Medium-sized makers of electrical goods want to load test stations and pack trays beside their staff, without fences. They buy through a joint purchasing body by tender. Offers are compared on price and on eight years of upkeep, so repair on site with hand tools and few kinds of spares count.

They need a six-axis collaborative robot arm with a camera in its head and a two-finger gripper. It must notice when it touches a person anywhere along its length, hold its pose when power fails, and let a trapped person be freed. No cable may hang outside. An axis's electronics must be changeable without disturbing the arm's alignment. The control cabinet is supplied separately.

The maker builds 600 a year. It has its own turning, milling, grinding and assembly, and regular suppliers for sheet metal, castings, forgings, plastics, rubber, printed parts, electronics, coatings and catalogue drive parts.

| Need | Target or limit |
|---|---|
| Payload at the flange, gripper included | 5 kg |
| Reach, shoulder axis to flange axis | 1000 mm |
| Speed | 150°/s at base and shoulder, 180°/s beyond |
| Turn of base and of tool | ±300° |
| Sideways push on the head | 150 N, held |
| Repeatability | ±0.05 mm |
| Width of gripped parts | up to 50 mm |
| Mass with gripper and bench fixing | 40 kg, two people |
| Footprint | 360 x 360 mm |
| Bench | M8 slot nuts on a 280 mm square, or M10 threads at 113 mm pitch |
| Tool face | ISO 9409-1-50-4-M6 |
| Supply | 48 V DC, 350 W mean |
| Surroundings | 5 to 35 °C, IP54 |
| Safety | ISO 10218-1 |
| Factory cost, without cabinet | 9,000 euro |

---

## What the joints must hold

At full stretch the payload alone asks 5 × 9.81 × 1.0 = 49 N m of the shoulder. The arm's own mass brings that to about 180 N m, an estimate still to be tested. The elbow then holds about 78 N m and the first wrist axis 17 N m. A 150 N sideways push at the head puts about 152 N m on the base axis. With the arm leaning, push and weight together can ask √(180² + 150²) = 234 N m of the shoulder for a short time.

## Links that pass each other

A fork at each joint supports it on both sides, but the fork stops the next link after half a turn. I set the links side by side instead. Each joint is a T-shaped housing whose output is screwed to the neighbouring link.

The long links are 450 and 405 mm. With the 145 mm wrist offset they make the 1000 mm. The elbow brings the forearm back by 18 + 72 = 90 mm, into the plane of the base axis, so the side-by-side layout leaves no sideways offset there.

## One drive in two sizes

| Choice | Taken | Rejected, and why |
|---|---|---|
| Gear | strain wave | planetary: 3 arcmin of play is 0.9 mm at 1 m |
| Drive sizes | two | three: a middle size would suit the elbow's 78 N m, but adds a set of spares and tools |
| Touch sensing | torque sensor in each joint | motor current: the gear takes about 30 % of 288 N m, an uncertain 86 N at 1 m |
| Housings | gravity die cast | milled: an arm housing starts as a 134 x 183 x 168 mm block of 11.1 kg |

The cost limit decides the second and fourth rows.

| | Axes 1 to 3 | Axes 4 to 6 |
|---|---|---|
| Motor x ratio x 0.7 | 2.4 × 120 × 0.7 ≈ 200 N m | 0.42 × 100 × 0.7 = 29 N m |
| Needed at full stretch | 180 N m | 17 N m |
| Gear, average / peak | 281 / 459 N m | 49 / 82 N m |
| Peak at the current limit | 333 N m | 82 N m |
| Brake, through the gear | 4 × 120 = 480 N m | 0.6 × 100 = 60 N m |

At 180°/s the elbow's motor turns at 30 × 120 = 3600 rpm, its rated speed. The other motors need 3000 rpm. Peak torque and top speed are not available together, because the controller shares 2.4 kW among the axes.

A crossed roller bearing carries each output. With 480 N m of tilt the large one sees 2 × 480 / 0.085 = 11.3 kN, against 29.5 kN static. Bending goes through this bearing and past the torque sensor's spokes.

The gear's pilots are light press fits without play, for repeatability. Two encoders read each joint, one on the motor and one on the output.

## Cables inside a turning joint

Outside hoses are ruled out. Slip rings would add wear and disturb the camera's signal. I use hollow shafts with bores of 20 and 12 mm. Loose leads pass through them and lie in a spiral loop in the neck, which takes part of each turn; the leads take the rest as twist. The elbow has no loop, since its leads have the forearm's length for ±160°.

The mean draw is 350 / 48 = 7.3 A, but bursts reach 50 A. The power wires are therefore 6 mm² as far as axis 3.

With IP54 there are no vents. A 4 mm aluminium plate under each large drive board leads the bridge's heat into the housing wall.

Two torque-off lines, two controllers on each drive board and spring-applied brakes form the basis for the safety assessment. Each brake also has a hand release under its cap.

## Skin and structure

Six joints use four housing castings: base, arm (two), forearm and wrist (two). Tubes join the long links. At the forearm tube's turned-down end, 480 N m gives 480,000 / 4,308 = 111 MPa, under half of 6061-T6's yield.

Each neck slips over the output flange and is held by radial screws under a rubber band. On the large joints twelve M5 carry 480 / 0.059 / 12 = 680 N each.

The mounting plate is 17 mm of 6061-T6. A 12 mm plate of S235 would weigh 9.4 kg and bring the whole to 44 kg; this one weighs 4.6 kg and keeps (17 / 12)³ × 69 / 210 = 93 % of the stiffness. The foot's M8 bolts reach 10 mm into it. Tightened to 16 kN, each loads 168 mm² of thread with 16,000 / 168 = 95 MPa, under the 160 MPa or so at which 6061-T6 yields in shear. Under the heads, though, the foot's A356 bears 16,000 / 69 = 232 MPa, above its yield of about 200 MPa, so the pockets must be widened for washers.

| Pieces | Material | Process | What it asks of the shape |
|---|---|---|---|
| Foot, housings, elbow, head body | A356 | gravity die casting, machining, paint | 1.5 mm stock on seats; sand cores in housings and elbow |
| Tubes | 6061-T6 | turning, paint | stepped ends for bonding |
| Caps, head cover | PC-ABS | injection moulding | even walls, draft |
| Bands, red ring | EPDM | rubber moulding | 1 % undersize, to grip |
| Cap and head gaskets | foam | die cutting | flat seams |
| Output flanges, torque sensors | 7075-T6 | turning, drilling, milling | pilots in one holding |
| Spline carriers, stator supports, nuts, rear flanges | 6061-T6 | turning, drilling | round sections |
| Rotor and hollow shafts | 42CrMo4 | turning, hardening, grinding | seal lands |
| Mounting plate | 6061-T6 | sawing, milling, drilling | flat stock, both faces milled |
| Heat plates; pads | 1050; silicone | laser and bend; die cutting | one bend |
| Cable guides; light guide | POM; PC | injection moulding | draft |
| Boards | FR4 | etching, reflow | round outlines in the joints |
| Cap tabs | DC01 | stamping | flat blank |
| Tool flange | stainless 303 | turning, drilling | standard face |

Gears, motors, bearings, brakes, encoders, seals, plugs, camera and gripper are bought.

## A head that sees past the gripper

The camera sits 87 mm from the flange axis, outside the gripper body's 36 mm radius, with a lamp on each side. The head is 202 mm across its two wings. The bought gripper opens 56 mm.

## Building and repairing it

1. Rotor, motor, sensor and boards are built as groups.
2. Tubes are bonded to bare castings in a jig that holds their axes parallel.
3. Drives go in from both ends of a housing, and come out without breaking a tube's bond.
4. The foot's face is bedded on the mounting plate in silicone sealant, with the bead on the inner side of each bolt hole. The arm is built from the foot outward. Each loom is laid in its loop, except at the elbow, and drawn through the hollow shaft, the neck is screwed shut, and the leads are plugged and tied.
5. Each band waits on the barrel until its neck's screws are in and a setting pin has fixed the axis's zero. The caps with their gaskets follow, and the gripper comes last.

For repair, three screws free a cap. The drive board behind it is held by four screws and two cable ties. Leads pass through its middle, so their contacts must be unclipped from the plugs. The alignment stays.

## Check against the brief

| Target | Verdict |
|---|---|
| 5 kg | to be tested; about 180 of 200 N m at the shoulder with the load on the flange axis, more when the tool points outward |
| 1000 mm | met: 450 + 405 + 145 |
| Speed | to be tested under load; the elbow has no spare motor speed |
| Base and tool ±300° | travel met, ±360°; the looms' life in twist to be tested |
| 150 N push | to be tested; 152 of 200 N m at the base, but up to 234 N m at the shoulder, above its rated 200 and below its peak of 333; with the push along the stretched arm the first wrist axis sees 17 + 150 × 0.122 = 35 N m, above its rated 29. How long the motors bear this must be worked out, and the brakes must then take over |
| ±0.05 mm | to be tested |
| 50 mm parts | met, 56 mm |
| 40 kg | not shown yet: pieces 38.6 kg, looms about 0.5 kg and grease 0.1 kg make 39.2 kg, with 0.8 kg to spare, but the scatter of the cast walls and about 0.1 kg for a taller foot must still be added |
| Footprint | met, 320 x 320 mm of 360 x 360 mm |
| Bench, tool face | met: four M8 screws on a 280 mm square, or 11 mm holes for M10 at 113 mm pitch; four M6 threads on a 50 mm circle in a 63 mm face |
| 48 V, 350 W | voltage met; mean draw to be tested |
| 5 to 35 °C, IP54 | to be tested; the foot has no gasket on its plate, so its face is bedded in sealant |
| Noticing a touch | to be tested, first near the base: a push straight at the base axis loads no joint, but the arm cannot press that way either. Where the shoulder housing begins, 72 + 18 = 90 mm out, the 110 N that ISO/TS 15066 allows on the belly give 110 × 0.09 = 10 N m, 3 % of the axis's peak; if that goes unnoticed, the base and shoulder housings need a pressure-sensing skin that cuts the torque, at the price of one more spare |
| Holding its pose without power | met: brakes hold 480 against 180 N m, and 60 against 17 N m |
| Freeing a person | to be tested; the hand release is reached only with the cap off, so the cabinet's order names a hold-to-run key and a battery that lift one brake at a time, while a helper holds the arm; the battery feeds the logic line too, since the boards' controllers switch the brakes |
| No cable outside | met on the arm; the cabinet's cable ends at the foot |
| ISO 10218-1 | to be tested; firmware and assessment are separate work |
| Board change on site | to be tested |
| Eight years of upkeep | not shown; gear life and grease changes must be worked out from the buyers' duty cycle |
| 9,000 euro | not costed; castings, shared housings and two drive sizes serve it, but the suppliers' prices must be added up before release |

The 4.6 kg mounting plate can be bolted down first, which leaves about 34.6 kg to lift. The foot is then bedded anew on site, with sealant from a tube in the box.

Trade-offs and open points:

- The upper arm would meet the plate beyond about 127° from upright on axis 2; on a wide bench the elbow would touch down first, at about 106°. The joint itself turns ±360°, so the controller is set to stop axis 2 at 90° either way, where the elbow is still 189 - 67 = 122 mm above the bench, more than the 120 mm that ISO 13854 asks for an arm. Above the plate the shoulder housing leaves only 189 - 17 - 67 = 105 mm, whatever the angle of axis 2, so the foot must be made 15 mm taller. With axis 5 between -70° and -100° the head passes the forearm only side on. Folded tight, the forearm can strike the base housing's cap. The controller must prevent these two collisions as well, and stop early enough to spare a hand in the gap; the angles have to be worked out and will cost some travel.
- The gear pilots and bearing seats are finer than ordinary machining scatter, so each is gauged. The cable guides' press fit lies within moulding scatter; a loose one stays caught between board and shaft.
- The looms' life in twist and the boards' temperatures must be measured on the first arm.
- The head casting may keep a small shrinkage void in its post, which carries the tool. This stays open: the casting's feeding must be changed until cut samples are sound.

## What comes next

The model below has no skin, no washers under the foot's bolts, a foot 15 mm too low, and no stopping angles against the head's and the forearm's collisions. These points hold up its release.

1. Measure the lightest push that the arm notices near the base; if it is too strong, choose a skin that still lets the housings' heat out, and that weighs no more than the castings' scatter and the taller foot leave of the 0.8 kg.
2. Work out the stopping angles that keep the head off the forearm, and the forearm off the base housing's cap.
3. Make the foot 15 mm taller, widen its bolt pockets and add the washers.

design.py (build123d, millimetres) builds the pieces and their assembly, and ends with product, the parts list, where each made piece names the folder of its shop programs. Its other words: bodies: what moves as one, the first standing still; joins: how the copies of a body hold; joints: a tree, each at 0 in the pose drawn; loops: pins that close a linkage; couples: gears, screws, belts and cables; cables: drawn only; order: each copy with the way it comes from, and how far; show: about six seconds of the product at work; stands: false if it is held, hung or bolted down; mounted: what a wall, door or bench holds; yearly: how many are made in a year; spec: the ratings, loads, sizes and flows of such a product; drives: what moves each axis; tools: tool points with their payload; tolerances: datums, sizes and fits that matter, by piece. Part 1 of 4:

FILE: design.py
"""Six-axis collaborative arm, 5 kg at 1000 mm, with a torque sensor in each joint, a camera head and a two-finger gripper."""
import functools
import itertools
import math
from collections import namedtuple
from types import SimpleNamespace

from build123d import *


# ---------------------------------------------------------------- links and pose
UPPER_ARM, FOREARM = 450, 405  # axis 2 to 3, axis 3 to 4
LEAN, RISE = 32.8, 29.2  # upper arm from upright, forearm above level
HEAD_TURN, GRIPPER_TURN = 43, 18
BAND = 18  # from one link to the next

# ---------------------------------------------------------------- fits and threads
FIT, BOND, RETAIN = 0.03, 0.025, 0.01  # on the radius: pilot clearance, glue line, room for retaining compound
LOCATE = 0.004  # on the radius: the rear bearing's sliding seat, fine-turned and gauged
PRESS, HUB_PRESS = 0.005, 0.02  # interference on the radius: ground seats k5, and M6 in the stator support; the hollow shaft in the sensor; support and sensor are warmed for it
# None of the six pilots between circular spline and flexspline has play, and each piece gets its two in one holding. That leaves their run-outs:
#   0.01 in the housing, 0.008 in the roller bearing, 0.006 each in carrier, flange and sensor, 0.004 on the hollow shaft; at worst the gear is 0.02 off centre
NIP = 0.01  # interference on the radius of the gear's aluminium pilots, n6 in H6, gauged; the screws draw them home
PIN_PLAY, TORQUE_PIN_PLAY = 0.02, 0.03  # a dowel is pressed into one piece and slides into a reamed hole of the other; a pair beside a tight pilot has more room
PIN_POSITION, PILOT_POSITION = 0.02, 0.03  # the zones of a torque dowel's hole and of the turned pilot beside it; the holes are reamed last, from the probed pilot
LEAD_IN = 0.5
BREAK = 0.4  # on cut edges that a hand meets
SINK = 0.3  # countersunk heads lie this far under a round face
PITCH = {2: 0.4, 2.5: 0.45, 3: 0.5, 4: 0.7, 5: 0.8, 6: 1.0, 8: 1.25}
CLEAR = {2.5: 2.9, 3: 3.4, 4: 4.5, 5: 5.5, 6: 6.6, 8: 9}
CAP_HEAD = {2.5: 4.5, 3: 5.5, 4: 7, 5: 8.5, 6: 10, 8: 13}  # ISO 4762
KEY = {2.5: 2, 3: 2.5, 4: 3, 5: 4, 6: 5, 8: 6}
FLAT_HEAD = 2.24  # ISO 10642: head over thread

Bolts = namedtuple("Bolts", "m length r n start")  # thread, length, circle's radius, count, first angle
Ring = namedtuple("Ring", "bore od width")
Plug = namedtuple("Plug", "thick wide long")  # long: along the cable
Loop = namedtuple("Loop", "z bend r turns drop")  # a spiral of slack in a neck: its level, its first bends' radius, its last radius, its turns and its fall

# ---------------------------------------------------------------- what all six joints share
# A joint's pieces are drawn along z, from the housing's output face toward its cap; the housing's side stub points along +x.
WALL, STOCK = 4, 1.5  # cast walls and their machining stock
SLANT, TAPER = 38, 0.8  # the cap's seam; the barrel's lean where the cap begins
STUB_INSET = 1.2  # the stub is this much slimmer at the barrel's axis
CAP_WALL, GASKET_T, GASKET_GAP, GASKET_W = 3, 1.5, 1, 3.1  # the gaskets are foam, squeezed by a third
GASKET_EDGES = (0.15, 0.15 + GASKET_W)  # inside the skin
CAP_SCREW, CAP_SCREW_DROP, CAP_SCREW_ANGLES = (3, 8), 10, (90, 180, 270)
TAB_W, TAB_L, TAB_T, TAB_CORNER, TAB_BELOW, TAB_DEPTH, PAD_L = 7, 32, 3, 2, 4, WALL + 0.3, 95  # steel tabs, bonded to pads in the cap
TAB_LEAD, TAB_LEAD_ANGLE = 1, 30  # leads a tab's tip into the housing's mouth
BAND_T, BAND_GAP, BAND_STRETCH, RED_RING = 2.5, 0.2, 0.01, 6
NECK_END, NECK_SEAT, NECK_SCREW_Z, NECK_FLANGE = -1, -16, -8.5, 6  # the next link's neck, under the band
DOWEL, DOWEL_L, DOWEL_IN = 3, 8, 5  # clocks the neck on the output flange
ZERO_PIN, ZERO_ANGLE, ZERO_GROOVE, ZERO_HOLE = 2.5, 90, 11, 3  # at an axis's zero a setting pin slides along the neck's groove into the housing's hole
SENSOR_SEAT, WEB_RELIEF, HUB_GAP, SPIGOT = -3, 1, 0.2, 3
RIM_PILOT, RIM_RELIEF = 2.5, 0.15  # the flange centres the sensor over this length only
SPOKES, WINDOW_R, GAUGE, GAUGE_LEADS = 4, 3, (5, 3.5, 0.2), 2
SPACER = Ring(2.7, 5, 2)  # keeps the amplifier's solder joints off the sensor
SHAFT_HEAD, O_RING_Z = 2, 1.5
LIP, CUP_RELIEF, SUPPORT_WALL, BALL_W = 3, 1.5, 3, 7
FACE_GROOVE, NOSE_GAP = {1: (1.5, 0.75), 1.5: (2, 1.15)}, 0.3  # width and depth for each cord; the carrier's nose ends short of the roller bearing
NUT_PITCH, NUT_RELIEF, NUT_HOLE, FRONT_WEB = 1, (2, 0.15), (2.5, 3), 2  # a ring nut clamps the rotor's front bearing on a web of the stator support
SNAP_T, SNAP_W, SNAP_GAP, SNAP_GROOVE, SNAP_COLLAR = 1.5, 2.3, 3, 1.6, 1.5  # a snap ring, picked to leave no play, holds its inner ring on the shaft's collar
LEAD_SLOT, PLUG_SCREWS = 7, Bolts(3, 8, 0, 4, 45)  # in the stator support; the slot is open to its rear end
GROMMET, GROMMET_RIM, LOOM_GROMMET_RIM = Ring(5, 7.2, SUPPORT_WALL), (0.65, 1), (1.4, 1.4)  # for the motor's lead, and in the amplifier board; their rims' overhang and height
LOW_POST, HIGH_POST, POST_AF, POST_STUD, PCB = 8, 10, 5.5, 6, 1.6
CODE_RING_T, READ_HEAD = 5, (6, 8, 0.7)
OUTPUT_GAP, MOTOR_GAP = 0.3, 0.35  # the heads read from 0.15 to 0.45; the gear's thrust can move the rotor 0.13 toward its head, in the front bearing's play
RING_SCREW, RING_HUB, SHIM = (2, 3), 3, 1  # each encoder ring has a set screw, and sits on a shim that is peeled from twice this thickness to set its gap
OUTPUT_HEADS, MOTOR_HEAD = (90, 270), 90  # two opposed heads: the mean of their readings is free of the hollow shaft's sideways shift
SPRING_ROOM, SPRING_T, SPRING_BITE = 0.8, 0.45, 0.1  # the rotor bearings' wave spring as fitted
BRAKE_PILOT = 1.5  # the brake's spigot in the rear flange
RELEASE_ANGLE, RELEASE_LEVER, BRAKE_LEAD_ANGLE = 205, (9, 8, 2), 240  # the brake's hand release lies open once the cap is off
POWER_PLUG, WRIST_PLUG, MOTOR_PLUG = Plug(8, 16, 12), Plug(5.5, 10, 9), Plug(7, 17, 9)
BUS_PLUG, SIGNAL_PLUG, SLIM_PLUG, CAMERA_PLUG = Plug(5.5, 9.5, 6), Plug(4.5, 9, 5), Plug(3.5, 5.5, 6), Plug(4, 6, 8)  # their crimped contacts are clipped in after threading
POWER_PINS = {POWER_PLUG: (2.5, 2, 7.2), WRIST_PLUG: (1.9, 2, 5), MOTOR_PLUG: (1.6, 3, 3.6)}  # the heavy pins' holes, count and pitch
POWER_ANGLE, BUS_ANGLE, ENCODER_ANGLES = 68, 297, {"motor encoder": 90, "output encoder": 258}  # plugs under the drive board, where the housing's rim is low
LEAD_ANGLE, LEAD_Y = 270, {"torque": -4, "camera": 4.5}  # the thin leads' way over the drive board
LEAD_D, FOREARM_POWER_D = 1.6, 2.7  # a twisted pair, the camera's twin micro-coax and the torque sensor's lead; the power wires from axis 3 to 4
PAIRS = {"pair 1": 3, "pair 2": 1, "pair 3": -1, "pair 4": -3}  # side by side in a bus plug
LANES = {"plus": -35, "minus": 35, "camera": 123, "pair 4": 161, "pair 3": 199, "pair 2": 237, "pair 1": 275}  # round the loom, whose leads lie loose, without a jacket
BEND, LOOM_ANGLE, LOOP_END = 3.2, 55, 240  # a bend's radius over the cable's diameter; where the loom is tied to a stator support; where its loop ends in a stub
HEAD_LOOP, TORQUE_LOOP_TURNS, TORQUE_LOOP_GAP = Loop(-24, 8, 14, 3, 22), 1.5, 4.4  # a helix in the head's post; the torque lead's own loop, so far off the amplifier
LINER_T, GUIDE_WALL = 0.4, 1.2  # the hollow shaft's liner and the guide behind it
LINER_SPRING, GUIDE_PRESS = 0.1, 0.05  # their interference on the radius
HEAT_PLATE_R, HEAT_PLATE_HOLE, HEAT_PLATE_T, HEAT_PAD_T, HEAT_PAD_GAP, HEAT_SCREW = 44.5, 16, 4, 0.6, 0.5, (3, 10)  # under the large drive board
PAD_STOP = Ring(3.2, 7, HEAT_PAD_GAP)  # ISO 7089 M3 washers lie in the pad's holes and take the screws' load
TONGUE_X, TONGUE_W, TONGUE_L, PUTTY_H = 56, 32, 23.5, 14  # its tongue lies along the housing's wall, bedded in thermal putty
HEAT_WINDOWS = [(29.5, -0.5, 17, 28), (0, -28, 21, 15)]  # x, y, length and width: for the plugs' pins and the ties
TUBE_WALL, TUBE_STEP, SOCKET, SLEEVE = 3, 1, 34, 4  # bonded tube ends
LOCK_ANGLES, LOCK_M, LOCK_RECESS, LOCK_RIM = (30, 210), 4, (14, 7.5), 3  # two screws pin each tube end
LOCK_HOLE = LOCK_M + PIN_PLAY  # reamed in the tube, so that the screws clock it
TIE_W, TIE_T, TIE_HEAD, TIE_HOLE, TIE_ROOM = 2.5, 1, (4.5, 4.5, 3.5), 3, 5  # holds the twisting cables before their plugs
LOOM_TIE_W, LOOM_TIE_HEAD = 3.6, 140  # holds their other end on the next stator support; its head lies where the housing's rim is low

LARGE = SimpleNamespace(  # axes 1 to 3
    name="Large", r=67, top=211, tip=59.5, corner=21, crown=5, seam=120, stub_z=86, stub=72, blend=3,
    tube=90, cone=83, cone_end=116, lock_x=92, lock_length=8,
    ratio=120, flange_r=59, rim_r=51.5, neck=Bolts(5, 12, 0, 12, 15), output_seal=Ring(114, 120, 4),
    roller=Ring(55, 120, 15), roller_z=7, roller_pitch=85, outer=Bolts(5, 25, 52.5, 8, 0), inner=Bolts(5, 16, 32.5, 8, 22.5),
    ledge=8, pilot_r=46.5, carrier_r=57.5, carrier_in=43, carrier_flange=15, pin=(5, 16), carrier_pin_angle=22.5,
    sensor_t=8, window_r=42, spoke=10, rim=Bolts(5, 16, 47, 8, 22.5), o_ring=(49, 2), amplifier=Bolts(2.5, 8, 20, 2, 45), amplifier_r=36, gauge_pad=(32, 8),
    spline=Ring(81.3, 110, 14), spline_z=48, cup=23.8, cup_wall=1, boss=Ring(26, 52, 6.8), cup_bolts=Bolts(8, 16, 20, 8, 0), spline_bolts=Bolts(5, 30, 50, 16, 11.25),
    cup_room=43, spline_o_ring=(88, 1.5), nose_o_ring=(89, 1.5), nut=76, snap_root=48.8,
    cable_bore=20, tail=23, cam_seat=42, cam_flat=1, inner_seal=Ring(25, 37, 5), shaft_seal=Ring(45, 62, 8), front=Ring(50, 65, 7), rear=Ring(40, 52, 7), waves=5,
    stator=Ring(63, 85, 23), winding=5.5, stator_rim=2.2, rotor_bore=51, support_flange=6, shaft_bore=27,
    brake=Ring(36, 86, 18), brake_disc=66, brake_bolts=Bolts(4, 20, 38, 4, 0), code_ring=Ring(32, 64, CODE_RING_T), posts=Bolts(3, 6, 38, 4, 45),
    board_r=54, plug_r=49.5, top_plug_r=23, power_plug=POWER_PLUG, power_y=6, bus_y=-8.5, lane_r=3.2, power_d=3.6, motor_d=4, loop=Loop(-26.5, 14.5, 46, 1, 0), loom_r=5)
SMALL = SimpleNamespace(  # axes 4 to 6
    name="Small", r=52.5, top=166, tip=47, corner=19, crown=4, seam=84, stub_z=61, stub=66, blend=3,
    tube=58, cone=67, cone_end=103, lock_x=76, lock_length=8,
    ratio=100, flange_r=45.5, rim_r=39, neck=Bolts(4, 10, 0, 8, 22.5), output_seal=Ring(89, 95, 3),
    roller=Ring(35, 95, 15), roller_z=5, roller_pitch=66, outer=Bolts(4, 25, 41.5, 8, 22.5), inner=Bolts(4, 12, 22.5, 8, 22.5),
    ledge=6, pilot_r=36, carrier_r=45, carrier_in=33, carrier_flange=9, carrier_flat=43, pin=(4, 12), carrier_pin_angle=90,
    sensor_t=6, window_r=31, spoke=7, rim=Bolts(4, 12, 35, 8, 22.5), o_ring=(30, 1.5), amplifier=Bolts(2.5, 8, 12.5, 2, 45), amplifier_r=29, gauge_pad=(22, 7),
    spline=Ring(50.8, 70, 7.5), spline_z=43, cup=21.3, cup_wall=0.6, boss=Ring(16, 32, 4.3), cup_bolts=Bolts(5, 12, 12, 8, 0), spline_bolts=Bolts(3, 16, 31, 12, 15),
    cup_room=26.5, spline_o_ring=(54.5, 1), nose_o_ring=(68, 1.5), nut=50, snap_root=29,
    cable_bore=12, tail=13.8, cam_seat=26, cam_flat=0.8, inner_seal=Ring(15, 21, 3), shaft_seal=Ring(28, 40, 7), front=Ring(30, 42, 7), rear=Ring(20, 32, 7), waves=3,
    stator=Ring(35, 50, 14), winding=4, stator_rim=1.6, rotor_bore=26, support_flange=4, shaft_bore=15.5,
    brake=Ring(19.5, 62, 14), brake_disc=36, brake_bolts=Bolts(3, 16, 21, 4, 0), code_ring=Ring(18, 41, CODE_RING_T), posts=Bolts(3, 6, 26.5, 4, 45),
    board_r=41, plug_r=36, top_plug_r=17, power_plug=WRIST_PLUG, power_y=5.5, bus_y=-5.5, lane_r=2.6, power_d=2.2, motor_d=2.8, loop=Loop(-24.5, 10, 35.5, 1.5, 0), loom_r=4)
for j in (LARGE, SMALL):  # the stack, from the output to the cap
    j.neck_r = j.r - BAND_T
    j.ledge_z = j.roller_z + j.roller.width
    j.carrier_z = j.ledge_z + j.ledge
    j.sensor_z = SENSOR_SEAT - j.sensor_t
    j.amplifier_z = j.sensor_z - SPACER.width
    j.gauge_r = math.ceil(math.sqrt((j.boss.od / 2 + 0.5 + WINDOW_R) ** 2 - (j.spoke / 2 + WINDOW_R) ** 2) + GAUGE[0] / 2)  # by the root: a spoke's middle hardly bends
    j.boss_z = j.spline_z - j.cup
    j.support_z = j.spline_z + j.spline.width
    j.seal_z = j.support_z + CUP_RELIEF
    j.land_z = j.seal_z + j.shaft_seal.width + 0.5  # where the seal's land and the nut's thread end
    j.front_z = j.land_z + SNAP_COLLAR + SNAP_T
    j.stator_z = j.front_z + BALL_W + FRONT_WEB + 1 + j.winding
    j.lead_z = j.stator_z + j.stator.width + j.winding + 2
    j.rear_z = j.lead_z + LEAD_SLOT / 2 + 0.5
    j.brake_z = j.rear_z + BALL_W + 3
    j.post_z = j.brake_z + j.brake.width
    j.reader_z = j.post_z + LOW_POST
    j.motor_ring_z = j.reader_z - READ_HEAD[2] - MOTOR_GAP - CODE_RING_T
    j.output_ring_z = j.reader_z + PCB + READ_HEAD[2] + OUTPUT_GAP
    j.tail_z = j.output_ring_z + CODE_RING_T + 0.5
    j.plate_z = j.reader_z + PCB + HIGH_POST
    j.board_z = j.plate_z + (HEAT_PLATE_T + HEAT_PAD_GAP) * (j is LARGE)
    j.rim_pins = Bolts(*j.pin, j.rim.r, 2, 0)  # with the screws they carry the braking torque
    j.carrier_pins = Bolts(*j.pin, j.outer.r, 2, j.carrier_pin_angle)
    j.support_r = j.stator.od / 2 + SUPPORT_WALL
    j.loom_tie_z = j.lead_z - LEAD_SLOT / 2 - LOOM_TIE_W - 1.5
    j.magnet_r = j.stator.bore / 2 - 0.6
    j.dowel_r = (j.flange_r + j.rim_r) / 2
    j.taper_z = round(j.seam - j.r * math.tan(math.radians(SLANT))) - 2
    j.socket_r = j.tube / 2 - TUBE_STEP

# ---------------------------------------------------------------- plate, foot and elbow
PLATE, PLATE_T, PLATE_EDGE = 320, 17, 1.5
PLATE_GRID, PLATE_CORNER, PLATE_HOLE, PLATE_SINK, PLATE_SINK_DEPTH = 113, 140, 11, 20, 3
BENCH_SCREW = (8, 25)  # into the bench's slot nuts; their tips are the lowest point
FOOT_R, FOOT_SKIRT, FOOT_H, FOOT_WALL, FOOT_EDGE = 85, 37, 68, 4.5, 8
FOOT_BOLTS, POCKET, POCKET_FLOOR, FOOT_BOSS = Bolts(8, 20, 74.5, 6, 30), 14.5, 10, 23
FOOT_PIN, FOOT_PIN_ANGLES = (8, 16), (0, 240)  # not opposite: turned wrongly, the foot stands on a dowel
FOOT_PAD, FOOT_PAD_ANGLES = 14, (0, 120, 180, 240, 300)
INLET_ANGLE, INLET_Z, INLET_D, INLET_FACE, INLET_FLANGE = 60, 19, 20, 82.5, 27  # the cabinet cable's socket
FOOT_DRAFT = 1.5
ELBOW_DROP, ELBOW_CONE, ELBOW_FULL = 72, 109, 2.25  # the forearm's axis behind the band; where its cone begins; how full the bend is
ELBOW_SHIFT = ELBOW_CONE - SMALL.cone

# ---------------------------------------------------------------- head: z = 0 at its band, +x toward the camera
HEAD_SEAM, HEAD_FRONT, TOOL_FACE, HEAD_DRAFT = -43, -66, -74, 1
WING_TIP, WING_ROOT_W, WING_END, WING_END_W, WING_CORNER = 101, 43, 94, 33, 11
FLANK = math.degrees(math.atan2(WING_ROOT_W - WING_END_W, WING_END))
WING_BACK, WING_FRONT = (-14, -19), (-63.5, -56.5)  # at the axis and at the tips
WING_EDGE, WING_BLEND, HUB_EDGE = 5, 2, 3.5
BODY_WALL, COVER_WALL = 3.5, 2.5
FLANGE_O_RING, FLANGE_GROOVE, FLANGE_SEAL_Z = (61, 1.5), (30.65, 2.1), -65  # seals the cover on the tool flange: root radius and width
POST_R, POST_IN, POST_END, POST_FLOOR, POST_HOLE = 31, 27, -58, -52, 12  # carries the tool flange
CABLE_SLOT, CABLE_SLOT_ANGLE, CABLE_SLOT_Z = 12, 170, -38
HEAD_TIE, HEAD_PLUG_R, HEAD_CAMERA_Y = (41, 0.5), 48, 5  # on the head board, in line with the slot: the loom's tie, its plugs, and the camera's lead beside the pairs
HEAD_BOARD_Z, HEAD_BOARD_HOLE = -40, 33
BOARD_SCREW_X, BOARD_PIN_X, BOARD_SEAT_Y, BOARD_SEAT = 37.5, 44.5, 27, (13, 18)  # two seats, each with a screw and a dowel, keep the camera's board in place
NOTCH_W, NOTCHES = 4, {"socket 1": (10, -39), "socket 2": (-10, -39), "bar": (0, 44), "key": (-47, 30.5)}  # leads pass the board's edge here
LEAD_PLUGS, CAMERA_PLUG_X = {"socket 1": (20, -36), "socket 2": (-20, -36), "bar": (9, 41), "key": (-40, 28)}, 68  # on the cover's side, where a finger reaches them
COVER_SCREWS = [(x, y) for x in (-68, 62) for y in (-21, 21)]
COVER_SCREW, COVER_SCREW_Z, COVER_PILOT, BODY_BOSS, COVER_BOSS, SCREW_WELL = (2.9, 13), -34, 2.4, 11, 6, 6.5
CAMERA_X, LAMP_X, LAMP_Y, EYE_MOUTH, EYE_BOTTOM, EYE_Z, EYE_WALL = 87, 84, 22, 21, 12, -51, 1.6
STRIP_Z, STRIP_W, STRIP_DEPTH, STRIP_CUTTER = -34, 10, 2, 16
LIGHT_ENDS, BAR_ANGLES = {-1: -60, 1: -72}, (61, 122)  # the middles of the light's round ends on the -y and +y flanks; the guiding bar on the hub
LIGHT_RUN_OUT, BAR_HOLE = 6, 7  # the groove's cutter stops so far short of a round end
GATE_POCKET_W, GATE_SUNK, GATE_LIP = 4, 0.6, 0.6  # the light guide's gate is sunk in its edge, behind a lip
LIGHT_SLOT_Z, LIGHT_SLOT_W, LIGHT_SLOT_CUTTER, LIGHT_SLOT_SHORT, LIGHT_WEBS = -34.5, 8, 22, 10, 0.33  # the wall is open behind the light guide, but for two webs
KEY_X, KEY_Z, KEY_SIZE, KEY_CORNER = -53, -32.5, (18, 15), 3.5
TOOL_SOCKET_X, TOOL_SOCKET_Z, TOOL_SOCKET_FACE, TOOL_SOCKET_PAD, TOOL_SOCKET_M = 10, -20, -50.5, -44, 8
TOOL_D, TOOL_RECESS, TOOL_RECESS_DEPTH, TOOL_PIN = 63, 31.5, 12, 6  # ISO 9409-1-50-4-M6
TOOL_BOLTS = Bolts(6, 16, 25, 4, 45)  # ISO 9409-1-50-4-M6
TOOL_FIXING, TOOL_PILOT = Bolts(5, 12, 21, 4, 22.5), 2
TOOL_DOWEL = Bolts(6, 10, 21, 1, 67.5)  # clocks the flange on the head
TOOL_MOUTH = 7.5  # the chamfers round the tool's five holes
CONTACT_X, CONTACT = -6.5, (7, 14)  # the tool's contact block in the recess

# ---------------------------------------------------------------- gripper, a bought accessory: z = 0 on the tool face
GRIP_R, GRIP_COLLAR, GRIP_SPIGOT, GRIP_CUP, GRIP_END, GRIP_BLADE = 36, -5, Ring(0, 64, 11), -27, -77, 11
GRIP_SCREWS, GRIP_SCREW_Z = Bolts(3, 8, 0, 4, 0), -11
GRIP_SEAM_Z, GRIP_SEAM, GRIP_HEADS = -22, 0.5, [(0, -56, 5.5), (0, -48, 3), (5.5, -51, 3)]  # the seam round its cup; x, z and size of the sunk screw heads on each face
INNER_PIVOT, OUTER_PIVOT, LINK, LINK_W, LINK_T, LINK_OPEN, LINK_PIN = (12, -67), (19.5, -57), 32.5, 7, 6.5, 36, 4
FINGER_L, FINGER_T, FINGER_W, PAD_T = 37, 8, 15, 2

DOWN = (Align.CENTER, Align.CENTER, Align.MAX)
UP = (Align.CENTER, Align.CENTER, Align.MIN)


def sin(a):
    return math.sin(math.radians(a))


def cos(a):
    return math.cos(math.radians(a))


def tan(a):
    return math.tan(math.radians(a))


# ================================================================ features
def chamfered(points):
    """(r, z) corners of a section; a third number chamfers that corner."""
    out = []
    for before, p, after in zip(points[-1:] + points[:-1], points, points[1:] + points[:1]):
        if len(p) == 2:
            out.append(p)
            continue
        for q in (before, after):
            f = p[2] / math.dist(p[:2], q[:2])
            out.append((p[0] + (q[0] - p[0]) * f, p[1] + (q[1] - p[1]) * f))
    return out


def half_section(points, plane=Plane.XZ):
    with BuildSketch(plane) as section:
        with BuildLine():
            Polyline(*chamfered(points), close=True)
        make_face()
    return section.sketch


def along_x(points, z):
    """Half section of (r, x) corners about a line along x at that height."""
    return half_section(points, Plane((0, 0, z), x_dir=(0, 1, 0), z_dir=(0, 0, -1)))


def x_axis(z):
    return Axis((0, 0, z), (1, 0, 0))


def annulus(bore, od, z, width, edge=0.3):
    return half_section([(bore / 2, z, edge), (od / 2, z, edge), (od / 2, z + width, edge), (bore / 2, z + width, edge)])


def groove_section(r0, r1, z0, z1):
    return half_section([(r0, z0), (r1, z0), (r1, z1), (r0, z1)])


def face_groove(o_ring, z, way):
    """For an O-ring in the face at z, whose metal lies that way."""
    width, depth = FACE_GROOVE[o_ring[1]]
    return groove_section(o_ring[0] / 2, o_ring[0] / 2 + width, z, z + way * depth)


def angles(bolts):
    return [bolts.start + 360 * k / bolts.n for k in range(bolts.n)]


def circle_of(bolts, z, up=True):
    """Places on a bolt circle; each one's +z points out of the face."""
    return [Rot(0, 0, a) * Pos(bolts.r, 0, z) * Rot(0 if up else 180, 0, 0) for a in angles(bolts)]


def round_about(turns, r, z):
    """Places on a cylinder; each one's +z points away from the axis."""
    return [Rot(0, 0, a) * Pos(r, 0, z) * Rot(0, 90, 0) for a in turns]


def drilled(d, depth):
    Cylinder(d / 2, depth, align=DOWN, mode=Mode.SUBTRACT)


def core_size(m):
    return round((m - PITCH[m]) * 20) / 20


def thread_depth(m, engaged):
    return round(engaged + 2 * PITCH[m], 1)


def drill_depth(m, engaged):
    return round(engaged + 4 * PITCH[m], 1)


def tapped(m, engaged):
    """A blind thread for a screw that goes in so far."""
    drilled(m, thread_depth(m, engaged))
    drilled(core_size(m), drill_depth(m, engaged))


def sink_size(m):
    return FLAT_HEAD * m + 2 * SINK


@functools.cache
def revolve_tool(points):
    with BuildPart() as tool:
        revolve(half_section(list(points)), Axis.Z)
    return tool.part


def countersunk(m, depth):
    r, mouth = CLEAR[m] / 2, sink_size(m) / 2
    add(revolve_tool(((0, 1), (mouth + 1, 1), (r, r - mouth), (r, -depth), (0, -depth))), mode=Mode.SUBTRACT)


def hex_socket(m, z, depth):
    with BuildSketch(Plane.XY.offset(z)) as key:
        RegularPolygon(KEY[m] / 2, 6, major_radius=False)
    extrude(key.sketch, amount=-depth, mode=Mode.SUBTRACT)


def inner_shoulder(bearing):
    return bearing.bore / 2 + 0.14 * (bearing.od - bearing.bore)


def outer_shoulder(bearing):
    return bearing.od / 2 - 0.14 * (bearing.od - bearing.bore)


def zero_place(j, turn, z):
    return Rot(0, 0, turn) * Pos(j.neck_r, 0, z)


def zero_holes(j, cone):
    """A housing serves two axes, and has a hole for the zero of each."""
    return [zero_place(j, turn + ZERO_ANGLE * cone, 0) * Rot(180, 0, 0) for turn in (0, 180)]


def machine_neck(j, plane):
    """The neck that takes a joint's output flange; plane is that joint's output face."""
    with Locations(plane * Pos(0, 0, NECK_SEAT)):
        Cylinder(j.flange_r, BAND, align=UP, mode=Mode.SUBTRACT)
    with Locations(plane * Pos(0, 0, NECK_END)):
        Cone(j.flange_r, j.flange_r + LEAD_IN, LEAD_IN, align=DOWN, mode=Mode.SUBTRACT)
    with Locations(plane * Pos(j.dowel_r, 0, NECK_SEAT)):
        drilled(DOWEL + 0.1, DOWEL_L - DOWEL_IN + 0.6)
    with Locations(*[plane * at for at in round_about(angles(j.neck), j.neck_r, NECK_SCREW_Z)]):
        countersunk(j.neck.m, j.neck_r - j.flange_r + 1)
    with Locations(plane * zero_place(j, ZERO_ANGLE, NECK_END)):
        drilled(ZERO_PIN, ZERO_GROOVE)


def neck_room(j):
    """(r, z) of the neck's inside as cast, from behind its seat to past its end."""
    mouth = j.rim_r + 0.5
    return [(mouth, NECK_SEAT - NECK_FLANGE), (mouth, NECK_SEAT + STOCK), (j.flange_r - STOCK, NECK_SEAT + STOCK), (j.flange_r - STOCK, 20)]


# ================================================================ housings and caps
def barrel_r(j, z):
    """The outside of housing and cap: straight, then drawn in toward the crown."""
    run, whole = max(z - j.taper_z, 0), j.top - j.crown - j.taper_z
    return j.r - run * tan(TAPER) - (j.r - j.tip - whole * tan(TAPER)) * (run / whole) ** 2


@functools.cache
def barrel(size, wall=0):
    j = SIZES[size]
    edge, mid = (j.tip - wall, j.top - j.crown - wall), (j.taper_z + j.top - j.crown) / 2
    with BuildPart() as body:
        with BuildSketch(Plane.XZ) as section:
            with BuildLine():
                Polyline((0, j.top - wall), (0, 0), (j.r - wall, 0), (j.r - wall, j.taper_z))
                ThreePointArc((j.r - wall, j.taper_z), (barrel_r(j, mid) - wall, mid), edge)
                TangentArc((0, j.top - wall), edge, tangent=(1, 0))
            make_face()
            fillet(section.vertices().sort_by_distance(edge)[0], j.corner - wall)
        revolve(axis=Axis.Z)
    return body.part


def seam_plane(j, lift=0):
    return Plane((0, 0, j.seam), x_dir=(cos(SLANT), 0, sin(SLANT)), z_dir=(-sin(SLANT), 0, cos(SLANT))).offset(lift - GASKET_GAP / 2)


def stub_plane(j):
    """The output face of the joint that this housing's stub is screwed to."""
    return Location(Plane((j.stub + BAND, 0, j.stub_z), x_dir=(0, 0, 1), z_dir=(1, 0, 0)))


def cone_tip(j):
    return j.tube / 2 + 1.2


def cone_r(j, x):
    return j.r + (cone_tip(j) - j.r) * (x - j.cone) / (j.cone_end - j.cone)


@functools.cache
def housing_skin(size, cone, extra=0):
    """Barrel and stub; the stub ends in a cone for a tube, or square for a neck. extra lengthens both by their stock."""
    j = SIZES[size]
    if cone:
        stub = [(j.r - 0.2, j.cone - 2), (cone_r(j, j.cone + 2), j.cone + 2), (cone_tip(j), j.cone_end)] + [(cone_tip(j), j.cone_end + extra)] * bool(extra)
    else:
        stub = [(j.r, j.stub)] + [(j.r, j.stub + BAND + NECK_END + extra)] * bool(extra)
    with BuildPart() as skin:
        add(barrel(size))
        revolve(along_x([(0, 0), (j.r - STUB_INSET, 0), *stub, (0, stub[-1][1])], j.stub_z), x_axis(j.stub_z))
        saddle = [e for e in skin.edges(Select.LAST) if e.geom_type == GeomType.BSPLINE]
        fillet(saddle, j.blend)
        if extra:
            Cylinder(j.r, extra, align=DOWN)
    return skin.part


def socket_room(j, shift=0):
    """(r, x) of a cone's inside as cast: its wall, then the sleeve that the tube is bonded in."""
    sleeve, start = j.socket_r + SLEEVE, j.cone_end - SOCKET
    slope = (j.r - cone_tip(j)) / (j.cone_end - j.cone)
    inside = j.r - WALL - STUB_INSET
    floor = j.cone - 2 + (inside - sleeve - 4) / slope
    return [(r, x + shift, *edge) for r, x, *edge in [(inside, j.cone - 2), (sleeve + 4, floor), (sleeve, floor, 1.5), (sleeve, start), (j.socket_r - STOCK, start), (j.socket_r - STOCK, j.cone_end + 20)]]


def lock_places(j, r, z, shift=0):
    """The two screws that pin a tube's end; each place's +z points away from the tube."""
    return [Pos(j.lock_x + shift, 0, z) * Rot(a, 0, 0) * Pos(0, 0, r) for a in LOCK_ANGLES]


def lock_seat(j):
    return j.socket_r + j.lock_length - TUBE_WALL


@functools.cache
def lock_recess(rim=0):
    """The oval round a lock screw's head; with a rim, the boss that it is cut in."""
    with BuildPart() as oval:
        with BuildSketch():
            SlotOverall(LOCK_RECESS[0] + 2 * rim, LOCK_RECESS[1] + 2 * rim, rotation=90)
        extrude(amount=25)
    return oval.part


def machine_socket(j, z, shift=0):
    end = j.cone_end + shift
    revolve(along_x([(0, end - SOCKET - 1), (j.socket_r, end - SOCKET - 1), (j.socket_r, end - LEAD_IN), (j.socket_r + LEAD_IN, end), (0, end)], z), x_axis(z), mode=Mode.SUBTRACT)
    with Locations(*lock_places(j, lock_seat(j), z, shift)):
        add(lock_recess(), mode=Mode.SUBTRACT)
        drilled(LOCK_M, j.lock_length)


def housing_wall(j):
    """(r, z) of the barrel's inside; it runs straight where the cap's side tabs slide in."""
    tip, high = j.seam - CAP_SCREW_DROP - TAB_BELOW, j.seam + j.r * tan(SLANT)
    return [(barrel_r(j, at) - WALL, z) for at, z in ((j.taper_z, j.taper_z), (tip, tip), (tip, j.seam + 3), (high, high))]


@functools.cache
def housing_room(size, cone):
    """The sand core, with a print past each of the three openings."""
    j = SIZES[size]
    inside, floor, high = j.r - WALL, j.carrier_z + STOCK, j.seam + j.r * tan(SLANT)
    seat, pilot = j.roller.od / 2 - STOCK, j.pilot_r - STOCK
    if cone:
        stub = socket_room(j)
    else:
        neck = [(r, z + j.stub + BAND) for r, z in neck_room(j)]
        stub = [(j.r - WALL - STUB_INSET, neck[0][1], 2), *neck]
    with BuildPart() as room:
        revolve(along_x([(0, 0), (stub[0][0], 0), *stub, (0, stub[-1][1])], j.stub_z), x_axis(j.stub_z))
        with Locations((0, 0, floor)):  # the bearing seat runs on unbroken past the stub
            Cylinder(j.stub + 1 if j is LARGE and not cone else j.r, floor, align=DOWN, mode=Mode.SUBTRACT)
        if cone:
            with Locations(*lock_places(j, j.socket_r, j.stub_z)):
                add(lock_recess(LOCK_RIM), mode=Mode.SUBTRACT)
        wall = housing_wall(j)
        revolve(half_section([(0, -20), (seat, -20), (seat, j.ledge_z - STOCK, 1), (pilot, j.ledge_z - STOCK), (pilot, floor), (inside, floor, 0.8), *wall, (wall[-1][0], high + 20), (0, high + 20)]), Axis.Z)
    return room.part


def cap_screw_places(j, sunk=0):
    """Square to the leaning skin; each place's -x points to the crown."""
    heights = [j.seam + j.r * cos(a) * tan(SLANT) - CAP_SCREW_DROP for a in CAP_SCREW_ANGLES]
    return [round_about([a], barrel_r(j, z), z)[0] * Rot(0, -TAPER, 0) * Pos(0, 0, -sunk) for a, z in zip(CAP_SCREW_ANGLES, heights)]


def housing(j, cone):
    with BuildPart() as casting:
        add(housing_skin(j.name, cone))
        split(bisect_by=seam_plane(j), keep=Keep.BOTTOM)
        if not cone:
            with Locations(stub_plane(j) * Pos(0, 0, -BAND)):
                Cylinder(j.neck_r, BAND + NECK_END, align=UP)
        add(housing_room(j.name, cone), mode=Mode.SUBTRACT)
        seat, spot = j.roller.od / 2 - NIP, j.carrier_r + 0.5
        revolve(half_section([(0, 0), (seat + LEAD_IN, 0), (seat, LEAD_IN), (seat, j.ledge_z), (j.pilot_r, j.ledge_z), (j.pilot_r, j.carrier_z), (spot, j.carrier_z),
                              (spot, j.carrier_z + 4), (0, j.carrier_z + 4)]), Axis.Z, mode=Mode.SUBTRACT)  # bearing seat, pilot and the carrier's face
        with Locations(*circle_of(j.outer, j.carrier_z)):
            drilled(CLEAR[j.outer.m], j.ledge)
        with Locations(*circle_of(j.carrier_pins, j.carrier_z)):
            drilled(j.carrier_pins.m + TORQUE_PIN_PLAY, j.ledge)
        with Locations(*zero_holes(j, cone)):
            drilled(ZERO_PIN, ZERO_HOLE)
        with Locations(*cap_screw_places(j)):
            countersunk(CAP_SCREW[0], WALL + 1)
        if cone:
            machine_socket(j, j.stub_z)
        else:
            machine_neck(j, stub_plane(j))
    return casting.part


def make_base_housing():
    return housing(LARGE, cone=False)


def make_arm_housing():
    return housing(LARGE, cone=True)


def make_forearm_housing():
    return housing(SMALL, cone=True)


def make_wrist_housing():
    return housing(SMALL, cone=False)


@functools.cache
def cap_room(size):
    """The inside of a cap, less three flat pads that run out toward the crown."""
    j, near, far = SIZES[size], TAB_W / 2 + 0.5, TAB_W / 2 + 0.5 + PAD_L * tan(TAPER)
    with BuildPart() as room:
        add(barrel(size, CAP_WALL))
        with BuildSketch(*[Plane(at) for at in cap_screw_places(j, TAB_DEPTH)]):
            Polygon((0, near), (-PAD_L, far), (-PAD_L, -far), (0, -near), align=None)
        extrude(amount=WALL, mode=Mode.SUBTRACT)
    return room.part


def cap(j):
    with BuildPart() as shell:
        add(barrel(j.name))
        add(cap_room(j.name), mode=Mode.SUBTRACT)
        split(bisect_by=seam_plane(j, GASKET_GAP), keep=Keep.TOP)
    return shell.part


def make_cap_tab():
    """Reaches down behind the housing's wall, where a screw draws it tight."""
    with BuildPart() as tab:
        with BuildSketch():
            with Locations((TAB_BELOW, 0)):
                RectangleRounded(TAB_L, TAB_W, TAB_CORNER, align=(Align.MAX, Align.CENTER))
            Circle(CAP_SCREW[0] / 2, mode=Mode.SUBTRACT)
        extrude(amount=TAB_T)
        split(bisect_by=Plane((TAB_BELOW, 0, TAB_T - TAB_LEAD), z_dir=(sin(TAB_LEAD_ANGLE), 0, cos(TAB_LEAD_ANGLE))), keep=Keep.BOTTOM)
    return tab.part


def make_large_cap():
    return cap(LARGE)


def make_small_cap():
    return cap(SMALL)


def gasket_outline(j, inset, count=48):
    """The seam's outline in its own plane, so far inside the skin."""
    points = []
    for k in range(count):
        a, r = 360 * k / count, j.r
        for _ in range(4):
            r = barrel_r(j, j.seam + r * cos(a) * tan(SLANT)) - inset
        points.append((r * cos(a) / cos(SLANT), r * sin(a)))
    return points


def gasket(j):
    with BuildPart() as ring:
        with BuildSketch():
            for inset, mode in zip(GASKET_EDGES, (Mode.ADD, Mode.SUBTRACT)):
                with BuildLine():
                    Spline(*gasket_outline(j, inset), periodic=True)
                make_face(mode=mode)
        extrude(amount=GASKET_T)
    return ring.part


def make_large_cap_gasket():
    return gasket(LARGE)


def make_small_cap_gasket():
    return gasket(SMALL)


def band(j, low=-BAND + BAND_GAP, high=-BAND_GAP, mark=True):
    """Rubber ring, as moulded; stretched over a neck's screws it lies flush with the housings. A rib keys it in the neck's zero groove, under its notch."""
    free = j.neck_r * (1 - BAND_STRETCH)
    outside = free + BAND_T * (1 + BAND_STRETCH / 2)  # the stretch thins it by half as much
    with BuildPart() as ring:
        revolve(half_section([(free, low), (outside, low, 0.3), (outside, high, 0.3), (free, high)]), Axis.Z)
        if mark:
            with Locations((outside, 0, (low + high) / 2)):
                Box(1, 1.2, 6, mode=Mode.SUBTRACT)
            with Locations((free, 0, high)):
                Cylinder(ZERO_PIN / 2 - 0.25, high - NECK_END + ZERO_GROOVE - 0.5, align=DOWN)
    return ring.part


def make_large_band():
    return band(LARGE)


def make_small_band():
    return band(SMALL)


def make_narrow_band():
    return band(SMALL, high=-RED_RING - BAND_GAP)


def make_red_ring():
    return band(SMALL, low=-RED_RING, mark=False)


# ================================================================ plate, foot, tubes and elbow
def plate_holes():
    return [(x, y) for x in (-PLATE_GRID, 0, PLATE_GRID) for y in (-PLATE_GRID, 0, PLATE_GRID) if x or y]


def plate_corners():
    return [(x, y) for x in (-PLATE_CORNER, PLATE_CORNER) for y in (-PLATE_CORNER, PLATE_CORNER)]


def foot_pin_places(z):
    return [Rot(0, 0, a) * Pos(FOOT_BOLTS.r, 0, z) for a in FOOT_PIN_ANGLES]


def make_mounting_plate():
    with BuildPart() as plate:
        Box(PLATE, PLATE, PLATE_T, align=UP)
        chamfer(plate.edges().group_by(Axis.Z)[-1], PLATE_EDGE)
        chamfer(plate.edges().group_by(Axis.Z)[0], BREAK)
        with BuildSketch() as plan:
            Rectangle(PLATE, PLATE)
            chamfer(plan.vertices(), PLATE_EDGE)
        extrude(amount=PLATE_T, mode=Mode.INTERSECT)
        with Locations(*[(x, y, PLATE_T) for x, y in plate_holes()]):
            CounterBoreHole(PLATE_HOLE / 2, PLATE_SINK / 2, PLATE_SINK_DEPTH)
            for rim, depth in ((PLATE_SINK / 2, 0), (PLATE_HOLE / 2, PLATE_SINK_DEPTH)):
                with Locations((0, 0, -depth)):
                    Cone(rim, rim + BREAK, BREAK, align=DOWN, mode=Mode.SUBTRACT)
        with Locations(*[(x, y, PLATE_T) for x, y in plate_corners()]):
            countersunk(BENCH_SCREW[0], PLATE_T)
        with Locations(*circle_of(FOOT_BOLTS, PLATE_T)):
            drilled(FOOT_BOLTS.m, PLATE_T)
        with Locations(*foot_pin_places(PLATE_T)):
            drilled(FOOT_PIN[0], PLATE_T)
    return plate.part


FOOT_NECK = Pos(0, 0, FOOT_H + BAND)


@functools.cache
def foot_skin():
    knee = (FOOT_R - FOOT_SKIRT * tan(FOOT_DRAFT) / 2, FOOT_SKIRT)
    with BuildPart() as skin:
        with BuildSketch(Plane.XZ) as section:
            Polygon((0, 0), (FOOT_R + FOOT_SKIRT * tan(FOOT_DRAFT) / 2, 0), knee, (LARGE.r, FOOT_H), (0, FOOT_H), align=None)
            fillet(section.vertices().sort_by_distance(knee)[0], FOOT_EDGE)
        revolve(axis=Axis.Z)
    return skin.part


@functools.cache
def foot_room():
    """The hollow under the foot, less the bosses of bolts and dowels and the socket's pad."""
    inside, roof, mouth = FOOT_R - FOOT_WALL, FOOT_H + BAND + NECK_SEAT - NECK_FLANGE, LARGE.rim_r + 0.5
    with BuildPart() as room:
        revolve(half_section([(0, -5), (inside + 0.5, -5), (inside - 1, FOOT_SKIRT - 2), (LARGE.r - 3.5, roof), (mouth + 0.3, roof), (mouth, roof + NECK_FLANGE + STOCK), (0, roof + NECK_FLANGE + STOCK)]), Axis.Z)
        for turns, d in ((angles(FOOT_BOLTS), FOOT_BOSS), (FOOT_PAD_ANGLES, FOOT_PAD)):
            with BuildSketch(Plane.XY.offset(-5)):
                with Locations(*[Rot(0, 0, a) * Pos(FOOT_BOLTS.r + 6, 0) for a in turns]):
                    SlotCenterToCenter(12, d - 2)
            extrude(amount=FOOT_H + 5, taper=-FOOT_DRAFT, mode=Mode.SUBTRACT)
        with BuildSketch(Plane.XY.offset(-5).rotated((0, 0, INLET_ANGLE))):
            with Locations((INLET_FACE - 6, 0)):
                Rectangle(12, 60, align=(Align.MIN, Align.CENTER))
        extrude(amount=FOOT_H, taper=-FOOT_DRAFT, mode=Mode.SUBTRACT)
    return room.part


def inlet_place():
    return round_about([INLET_ANGLE], INLET_FACE, INLET_Z)[0]


def make_foot():
    with BuildPart() as foot:
        add(foot_skin())
        with Locations((0, 0, FOOT_H)):
            Cylinder(LARGE.neck_r, BAND + NECK_END, align=UP)
        add(foot_room(), mode=Mode.SUBTRACT)
        machine_neck(LARGE, FOOT_NECK)
        with Locations(*circle_of(FOOT_BOLTS, POCKET_FLOOR)):
            Cylinder(POCKET / 2, FOOT_H, align=UP, mode=Mode.SUBTRACT)
            drilled(CLEAR[FOOT_BOLTS.m], POCKET_FLOOR)
        with Locations(*[at * Rot(180, 0, 0) for at in foot_pin_places(0)]):
            drilled(FOOT_PIN[0] + 0.1, FOOT_PIN[1] / 2 + 2)
        with Locations(inlet_place()):
            Cylinder(INLET_FLANGE / 2 + 0.5, 5, align=UP, mode=Mode.SUBTRACT)
            drilled(INLET_D, 10)
    return foot.part


UPPER_TUBE = UPPER_ARM - 2 * LARGE.cone_end  # as much as shows
FOREARM_TUBE = FOREARM - 2 * SMALL.cone_end - ELBOW_SHIFT


def tube_section(j, shown):
    end, spigot, bore = shown / 2 + SOCKET, j.socket_r - 2 * BOND, j.tube / 2 - TUBE_WALL
    return [(bore, -end), (spigot, -end, LEAD_IN), (spigot, -shown / 2), (j.tube / 2, -shown / 2), (j.tube / 2, shown / 2), (spigot, shown / 2), (spigot, end, LEAD_IN), (bore, end)]


def tube_holes(j, shown):
    """Under the lock screws; the two housings of a tube face each other, so that the pairs lie crosswise."""
    z = shown / 2 + j.cone_end - j.lock_x
    return [at for side in (-1, 1) for at in round_about([-side * a for a in LOCK_ANGLES], j.socket_r, side * z)]


def tube(j, shown):
    with BuildPart() as pipe:
        revolve(half_section(tube_section(j, shown)), Axis.Z)
        with Locations(*tube_holes(j, shown)):
            drilled(LOCK_HOLE, TUBE_WALL + 1)
    return pipe.part


def make_upper_arm_tube():
    return tube(LARGE, UPPER_TUBE)


def make_forearm_tube():
    return tube(SMALL, FOREARM_TUBE)


ELBOW_NECK = Pos(0, 0, BAND)

def elbow_sections(wall):
    """Circles round the bend, from the band of axis 3 to the forearm's cone: each one's plane and radius."""
    sections = []
    for t in (0, 12, 24, 36, 48, 60, 72, 90):
        full = (cos(t) ** ELBOW_FULL + sin(t) ** ELBOW_FULL) ** (-1 / ELBOW_FULL)
        inner = Vector(ELBOW_CONE - (ELBOW_CONE - LARGE.r) * cos(t), 0, -(ELBOW_DROP - SMALL.r) * sin(t))
        outer = Vector(ELBOW_CONE - (ELBOW_CONE + LARGE.r) * cos(t) * full, 0, -(ELBOW_DROP + SMALL.r) * sin(t) * full)
        across = (inner - outer).normalized()
        sections.append((Plane((inner + outer) / 2, x_dir=across, z_dir=(across.Z, 0, -across.X)), (inner - outer).length / 2 - wall))
    return sections


@functools.cache
def elbow_bend(wall=0):
    with BuildPart() as bend:
        for plane, r in elbow_sections(wall):
            with BuildSketch(plane):
                Circle(r)
        loft()
    return bend.part


@functools.cache
def elbow_skin(extra=0):
    end = SMALL.cone_end + ELBOW_SHIFT
    with BuildPart() as skin:
        add(elbow_bend())
        tip = [(cone_tip(SMALL), end)] + [(cone_tip(SMALL), end + extra)] * bool(extra)
        revolve(along_x([(0, ELBOW_CONE), (SMALL.r, ELBOW_CONE), *tip, (0, end + extra)], -ELBOW_DROP), x_axis(-ELBOW_DROP))
        Cylinder(LARGE.r if extra else LARGE.neck_r, BAND + NECK_END + extra, align=UP)
    return skin.part


@functools.cache
def elbow_room():
    socket, neck = socket_room(SMALL, ELBOW_SHIFT), [(r, z + BAND) for r, z in neck_room(LARGE)]
    with BuildPart() as room:
        add(elbow_bend(WALL))
        split(bisect_by=Plane.XY.offset(neck[0][1]), keep=Keep.BOTTOM)
        revolve(half_section([(0, neck[0][1] - 3), (neck[0][0], neck[0][1] - 3), *neck[1:], (0, neck[-1][1])]), Axis.Z)
        revolve(along_x([(0, socket[0][1]), *socket, (0, socket[-1][1])], -ELBOW_DROP), x_axis(-ELBOW_DROP))
        with Locations(*lock_places(SMALL, SMALL.socket_r, -ELBOW_DROP, ELBOW_SHIFT)):
            add(lock_recess(LOCK_RIM), mode=Mode.SUBTRACT)
    return room.part


def make_elbow():
    with BuildPart() as elbow:
        add(elbow_skin())
        add(elbow_room(), mode=Mode.SUBTRACT)
        machine_neck(LARGE, ELBOW_NECK)
        machine_socket(SMALL, -ELBOW_DROP, ELBOW_SHIFT)
    return elbow.part


SIZES = {"Large": LARGE, "Small": SMALL}


# ================================================================ inside a joint: what the maker machines
def output_flange_section(j):
    """Sits on the roller bearing's inner ring and enters the next link's neck."""
    rim, land, bore, spigot, z = j.flange_r - FIT, j.output_seal.bore / 2, j.boss.od / 2 + HUB_GAP, j.roller.bore / 2 + NIP, j.roller_z
    boss, mouth = j.roller_pitch / 2 - 1.5, j.rim_r + RIM_RELIEF
    return [(mouth, NECK_SEAT, 0.3), (rim, NECK_SEAT, LEAD_IN), (rim, -0.5), (land, -0.5), (land, z - 1, LEAD_IN), (boss, z - 1), (boss, z), (spigot, z), (spigot, z + SPIGOT, 0.3),
            (bore, z + SPIGOT), (bore, SENSOR_SEAT + WEB_RELIEF, LEAD_IN), (j.window_r, SENSOR_SEAT + WEB_RELIEF), (j.window_r, SENSOR_SEAT), (j.rim_r, SENSOR_SEAT),
            (j.rim_r, SENSOR_SEAT - RIM_PILOT), (mouth, SENSOR_SEAT - RIM_PILOT - RIM_RELIEF)]


def output_flange(j):
    with BuildPart() as flange:
        revolve(half_section(output_flange_section(j)), Axis.Z)
        with Locations(*circle_of(j.inner, j.roller_z)):
            drilled(CLEAR[j.inner.m], j.roller_z - SENSOR_SEAT)
        with Locations(*circle_of(j.rim, j.roller_z)):
            drilled(j.rim.m, j.roller_z - SENSOR_SEAT)
        with Locations(*circle_of(j.rim_pins, j.roller_z)):
            drilled(j.rim_pins.m, j.roller_z - SENSOR_SEAT)
        with Locations(*round_about(angles(j.neck), j.flange_r, NECK_SCREW_Z)):
            drilled(j.neck.m, j.flange_r - j.rim_r + 1)
        with Locations(Pos(j.dowel_r, 0, NECK_SEAT) * Rot(180, 0, 0)):
            drilled(DOWEL, DOWEL_IN + 1.5)
    return flange.part


def make_large_output_flange():
    return output_flange(LARGE)


def make_small_output_flange():
    return output_flange(SMALL)


def sensor_section(j):
    rim, hub, bore = j.rim_r + NIP, j.boss.od / 2, j.boss.bore / 2
    return [(bore + 1.6, j.sensor_z), (rim, j.sensor_z, LEAD_IN), (rim, SENSOR_SEAT, LEAD_IN), (hub, SENSOR_SEAT), (hub, j.boss_z, LEAD_IN), (bore, j.boss_z, 0.3),
            (bore, j.sensor_z + SHAFT_HEAD, 0.3), (bore + 1.6, j.sensor_z + SHAFT_HEAD)]


def o_ring_groove(j):
    """Root radius and width."""
    return j.o_ring[0] / 2, 1.4 * j.o_ring[1]


def sensor_windows(j):
    with BuildSketch() as windows:
        Circle(j.window_r)
        Circle(j.boss.od / 2 + 0.5, mode=Mode.SUBTRACT)
        with PolarLocations(j.window_r / 2, SPOKES):
            Rectangle(j.window_r + 2, j.spoke, mode=Mode.SUBTRACT)
        fillet(windows.vertices(), WINDOW_R)
    return windows.sketch


def torque_sensor(j):
    """Hub, four spokes and rim: the flexspline's torque bends the spokes on its way to the output flange."""
    root, width = o_ring_groove(j)
    with BuildPart() as sensor:
        revolve(half_section(sensor_section(j)), Axis.Z)
        revolve(groove_section(root, root + 3, O_RING_Z - width / 2, O_RING_Z + width / 2), Axis.Z, mode=Mode.SUBTRACT)
        extrude(sensor_windows(j), amount=j.sensor_z, mode=Mode.SUBTRACT)
        with Locations(*circle_of(j.rim, SENSOR_SEAT)):
            drilled(CLEAR[j.rim.m], j.sensor_t)
        with Locations(*circle_of(j.rim_pins, SENSOR_SEAT)):
            drilled(j.rim_pins.m + TORQUE_PIN_PLAY, j.sensor_t)
        with Locations(*circle_of(j.cup_bolts, j.boss_z)):
            tapped(j.cup_bolts.m, j.cup_bolts.length - j.boss.width)
        with Locations(*circle_of(j.amplifier, j.sensor_z, up=False)):
            tapped(j.amplifier.m, j.amplifier.length - PCB - SPACER.width)
    return sensor.part


def make_large_torque_sensor():
    return torque_sensor(LARGE)


def make_small_torque_sensor():
    return torque_sensor(SMALL)


def hollow_shaft_seats(j):
    """Radius, start and end of what is ground: the seat in the sensor, the flexspline's pilot, the inner seal's land and the encoder ring's seat."""
    cup = j.boss_z + j.boss.width
    return [(j.boss.bore / 2 + HUB_PRESS, j.sensor_z + SHAFT_HEAD, j.boss_z), (j.boss.bore / 2 + PRESS, j.boss_z, cup), (j.inner_seal.bore / 2, cup, j.spline_z + j.inner_seal.width + 1),
            (j.tail / 2 - RETAIN, j.output_ring_z - SHIM, j.tail_z)]


def hollow_shaft_section(j, stock=0):
    """Centres the flexspline, keeps the cables off the rotor and carries the output's encoder ring to the rear."""
    (hub, start, boss), (pilot, _, cup), (land, _, lip), (tail, ring, end) = ((r + stock, z0, z1) for r, z0, z1 in hollow_shaft_seats(j))
    bore, head, shank = j.cable_bore / 2, j.boss.bore / 2 + 1.5, j.inner_seal.bore / 2 - 0.2
    if stock:  # the hundredths between press seat and pilot come with the grinding
        pilot = hub
    return [(bore, j.sensor_z, 0.8), (head, j.sensor_z), (head, start), (hub, start), *[(hub, boss), (pilot, boss)] * (not stock), (pilot, cup, 0.2), (land, cup), (land, lip), (shank, lip + 1), (shank, ring),
            (tail, ring), (tail, end, 0.2), (bore, end, 0.3)]


def hollow_shaft(j):
    with BuildPart() as shaft:
        revolve(half_section(hollow_shaft_section(j)), Axis.Z)
    return shaft.part


def make_large_hollow_shaft():
    return hollow_shaft(LARGE)


def make_small_hollow_shaft():
    return hollow_shaft(SMALL)


def carrier_section(j):
    """Behind the housing's ledge: takes the roller bearing's screws and centres the circular spline. The O-ring on its nose seals on the bearing's outer ring."""
    pilot, seat, lip, bore, back = j.pilot_r + NIP, j.spline.od / 2 - NIP, j.spline.od / 2 + 2.5, j.cup_room, j.carrier_z + j.carrier_flange
    nose, tip, shoulder = j.nose_o_ring[0] / 2, j.ledge_z + NOSE_GAP, j.ledge_z + FACE_GROOVE[j.nose_o_ring[1]][1]
    rear = [(j.carrier_r, back), (lip, back)] if j.carrier_r > lip else []
    recess = [(bore, back), (j.carrier_in, back)] if j.carrier_in > bore else []
    return [(j.carrier_in, tip), (nose, tip), (nose, shoulder), (pilot, shoulder, 0.3), (pilot, j.carrier_z), (j.carrier_r, j.carrier_z, LEAD_IN), *rear, (lip, j.spline_z + LIP),
            (seat, j.spline_z + LIP, LEAD_IN), (seat, j.spline_z), (bore, j.spline_z), *recess]


def carrier_pin_depth(j):
    return j.carrier_flange if j is SMALL else j.carrier_pins.length - j.ledge + 3


def spline_carrier(j):
    with BuildPart() as carrier:
        revolve(half_section(carrier_section(j)), Axis.Z)
        revolve(face_groove(j.spline_o_ring, j.spline_z, -1), Axis.Z, mode=Mode.SUBTRACT)
        if j is SMALL:
            with Locations((-j.carrier_flat, 0, j.carrier_z)):  # clears the cap's lowest tab
                Box(5, j.carrier_r, j.carrier_flange, align=(Align.MAX, Align.CENTER, Align.MIN), mode=Mode.SUBTRACT)
        with Locations(*circle_of(j.outer, j.carrier_z, up=False)):
            if j is SMALL:
                drilled(j.outer.m, j.carrier_flange)
            else:
                tapped(j.outer.m, j.roller_z + j.outer.m + 0.4 + j.outer.length - j.carrier_z)
        with Locations(*circle_of(j.carrier_pins, j.carrier_z, up=False)):
            drilled(j.carrier_pins.m, carrier_pin_depth(j))
        with Locations(*circle_of(j.spline_bolts, j.spline_z)):
            tapped(j.spline_bolts.m, j.spline_bolts.length - j.spline.width - j.support_flange)
    return carrier.part


def make_large_spline_carrier():
    return spline_carrier(LARGE)


def make_small_spline_carrier():
    return spline_carrier(SMALL)


def support_section(j, thread_stock=0):
    """Centred on the circular spline; holds the stator, and the rotor's front bearing between a web, which the magnets pass, and the nut."""
    lip, spline, end, stator = j.spline.od / 2 + 2.5, j.spline.od / 2 - NIP, j.rear_z + BALL_W, j.stator.od / 2 + BOND
    seat, web, coil = j.front.od / 2 - PRESS, max(outer_shoulder(j.front) - 0.2, j.magnet_r + 0.4), j.stator.od / 2 - j.stator_rim + 0.8
    nut, floor, shoulder = j.nut / 2 - thread_stock, nut_relief(j)[3], j.front_z + BALL_W
    return [(spline, j.support_z - LIP, LEAD_IN), (lip, j.support_z - LIP, LEAD_IN), (lip, j.support_z + j.support_flange, LEAD_IN), (j.support_r, j.support_z + j.support_flange), (j.support_r, end),
            (stator, end, LEAD_IN), (stator, j.stator_z), (coil, j.stator_z), (coil, shoulder + FRONT_WEB), (web, shoulder + FRONT_WEB), (web, shoulder), (seat, shoulder), (seat, floor, LEAD_IN),
            (nut, floor), (nut, j.seal_z, 0.2 + thread_stock), (j.cup_room, j.seal_z), (j.cup_room, j.support_z), (spline, j.support_z)]


def nut_relief(j):
    """Radii, start and end of the groove behind the support's thread; the nut stays clear of its floor."""
    return j.nut / 2 - NUT_PITCH, j.nut / 2 + NUT_RELIEF[1], j.land_z + 0.5 - NUT_RELIEF[0], j.land_z + 0.5


def plug_screw_places(j, r):
    return round_about(angles(PLUG_SCREWS), r, j.rear_z + BALL_W - 4)
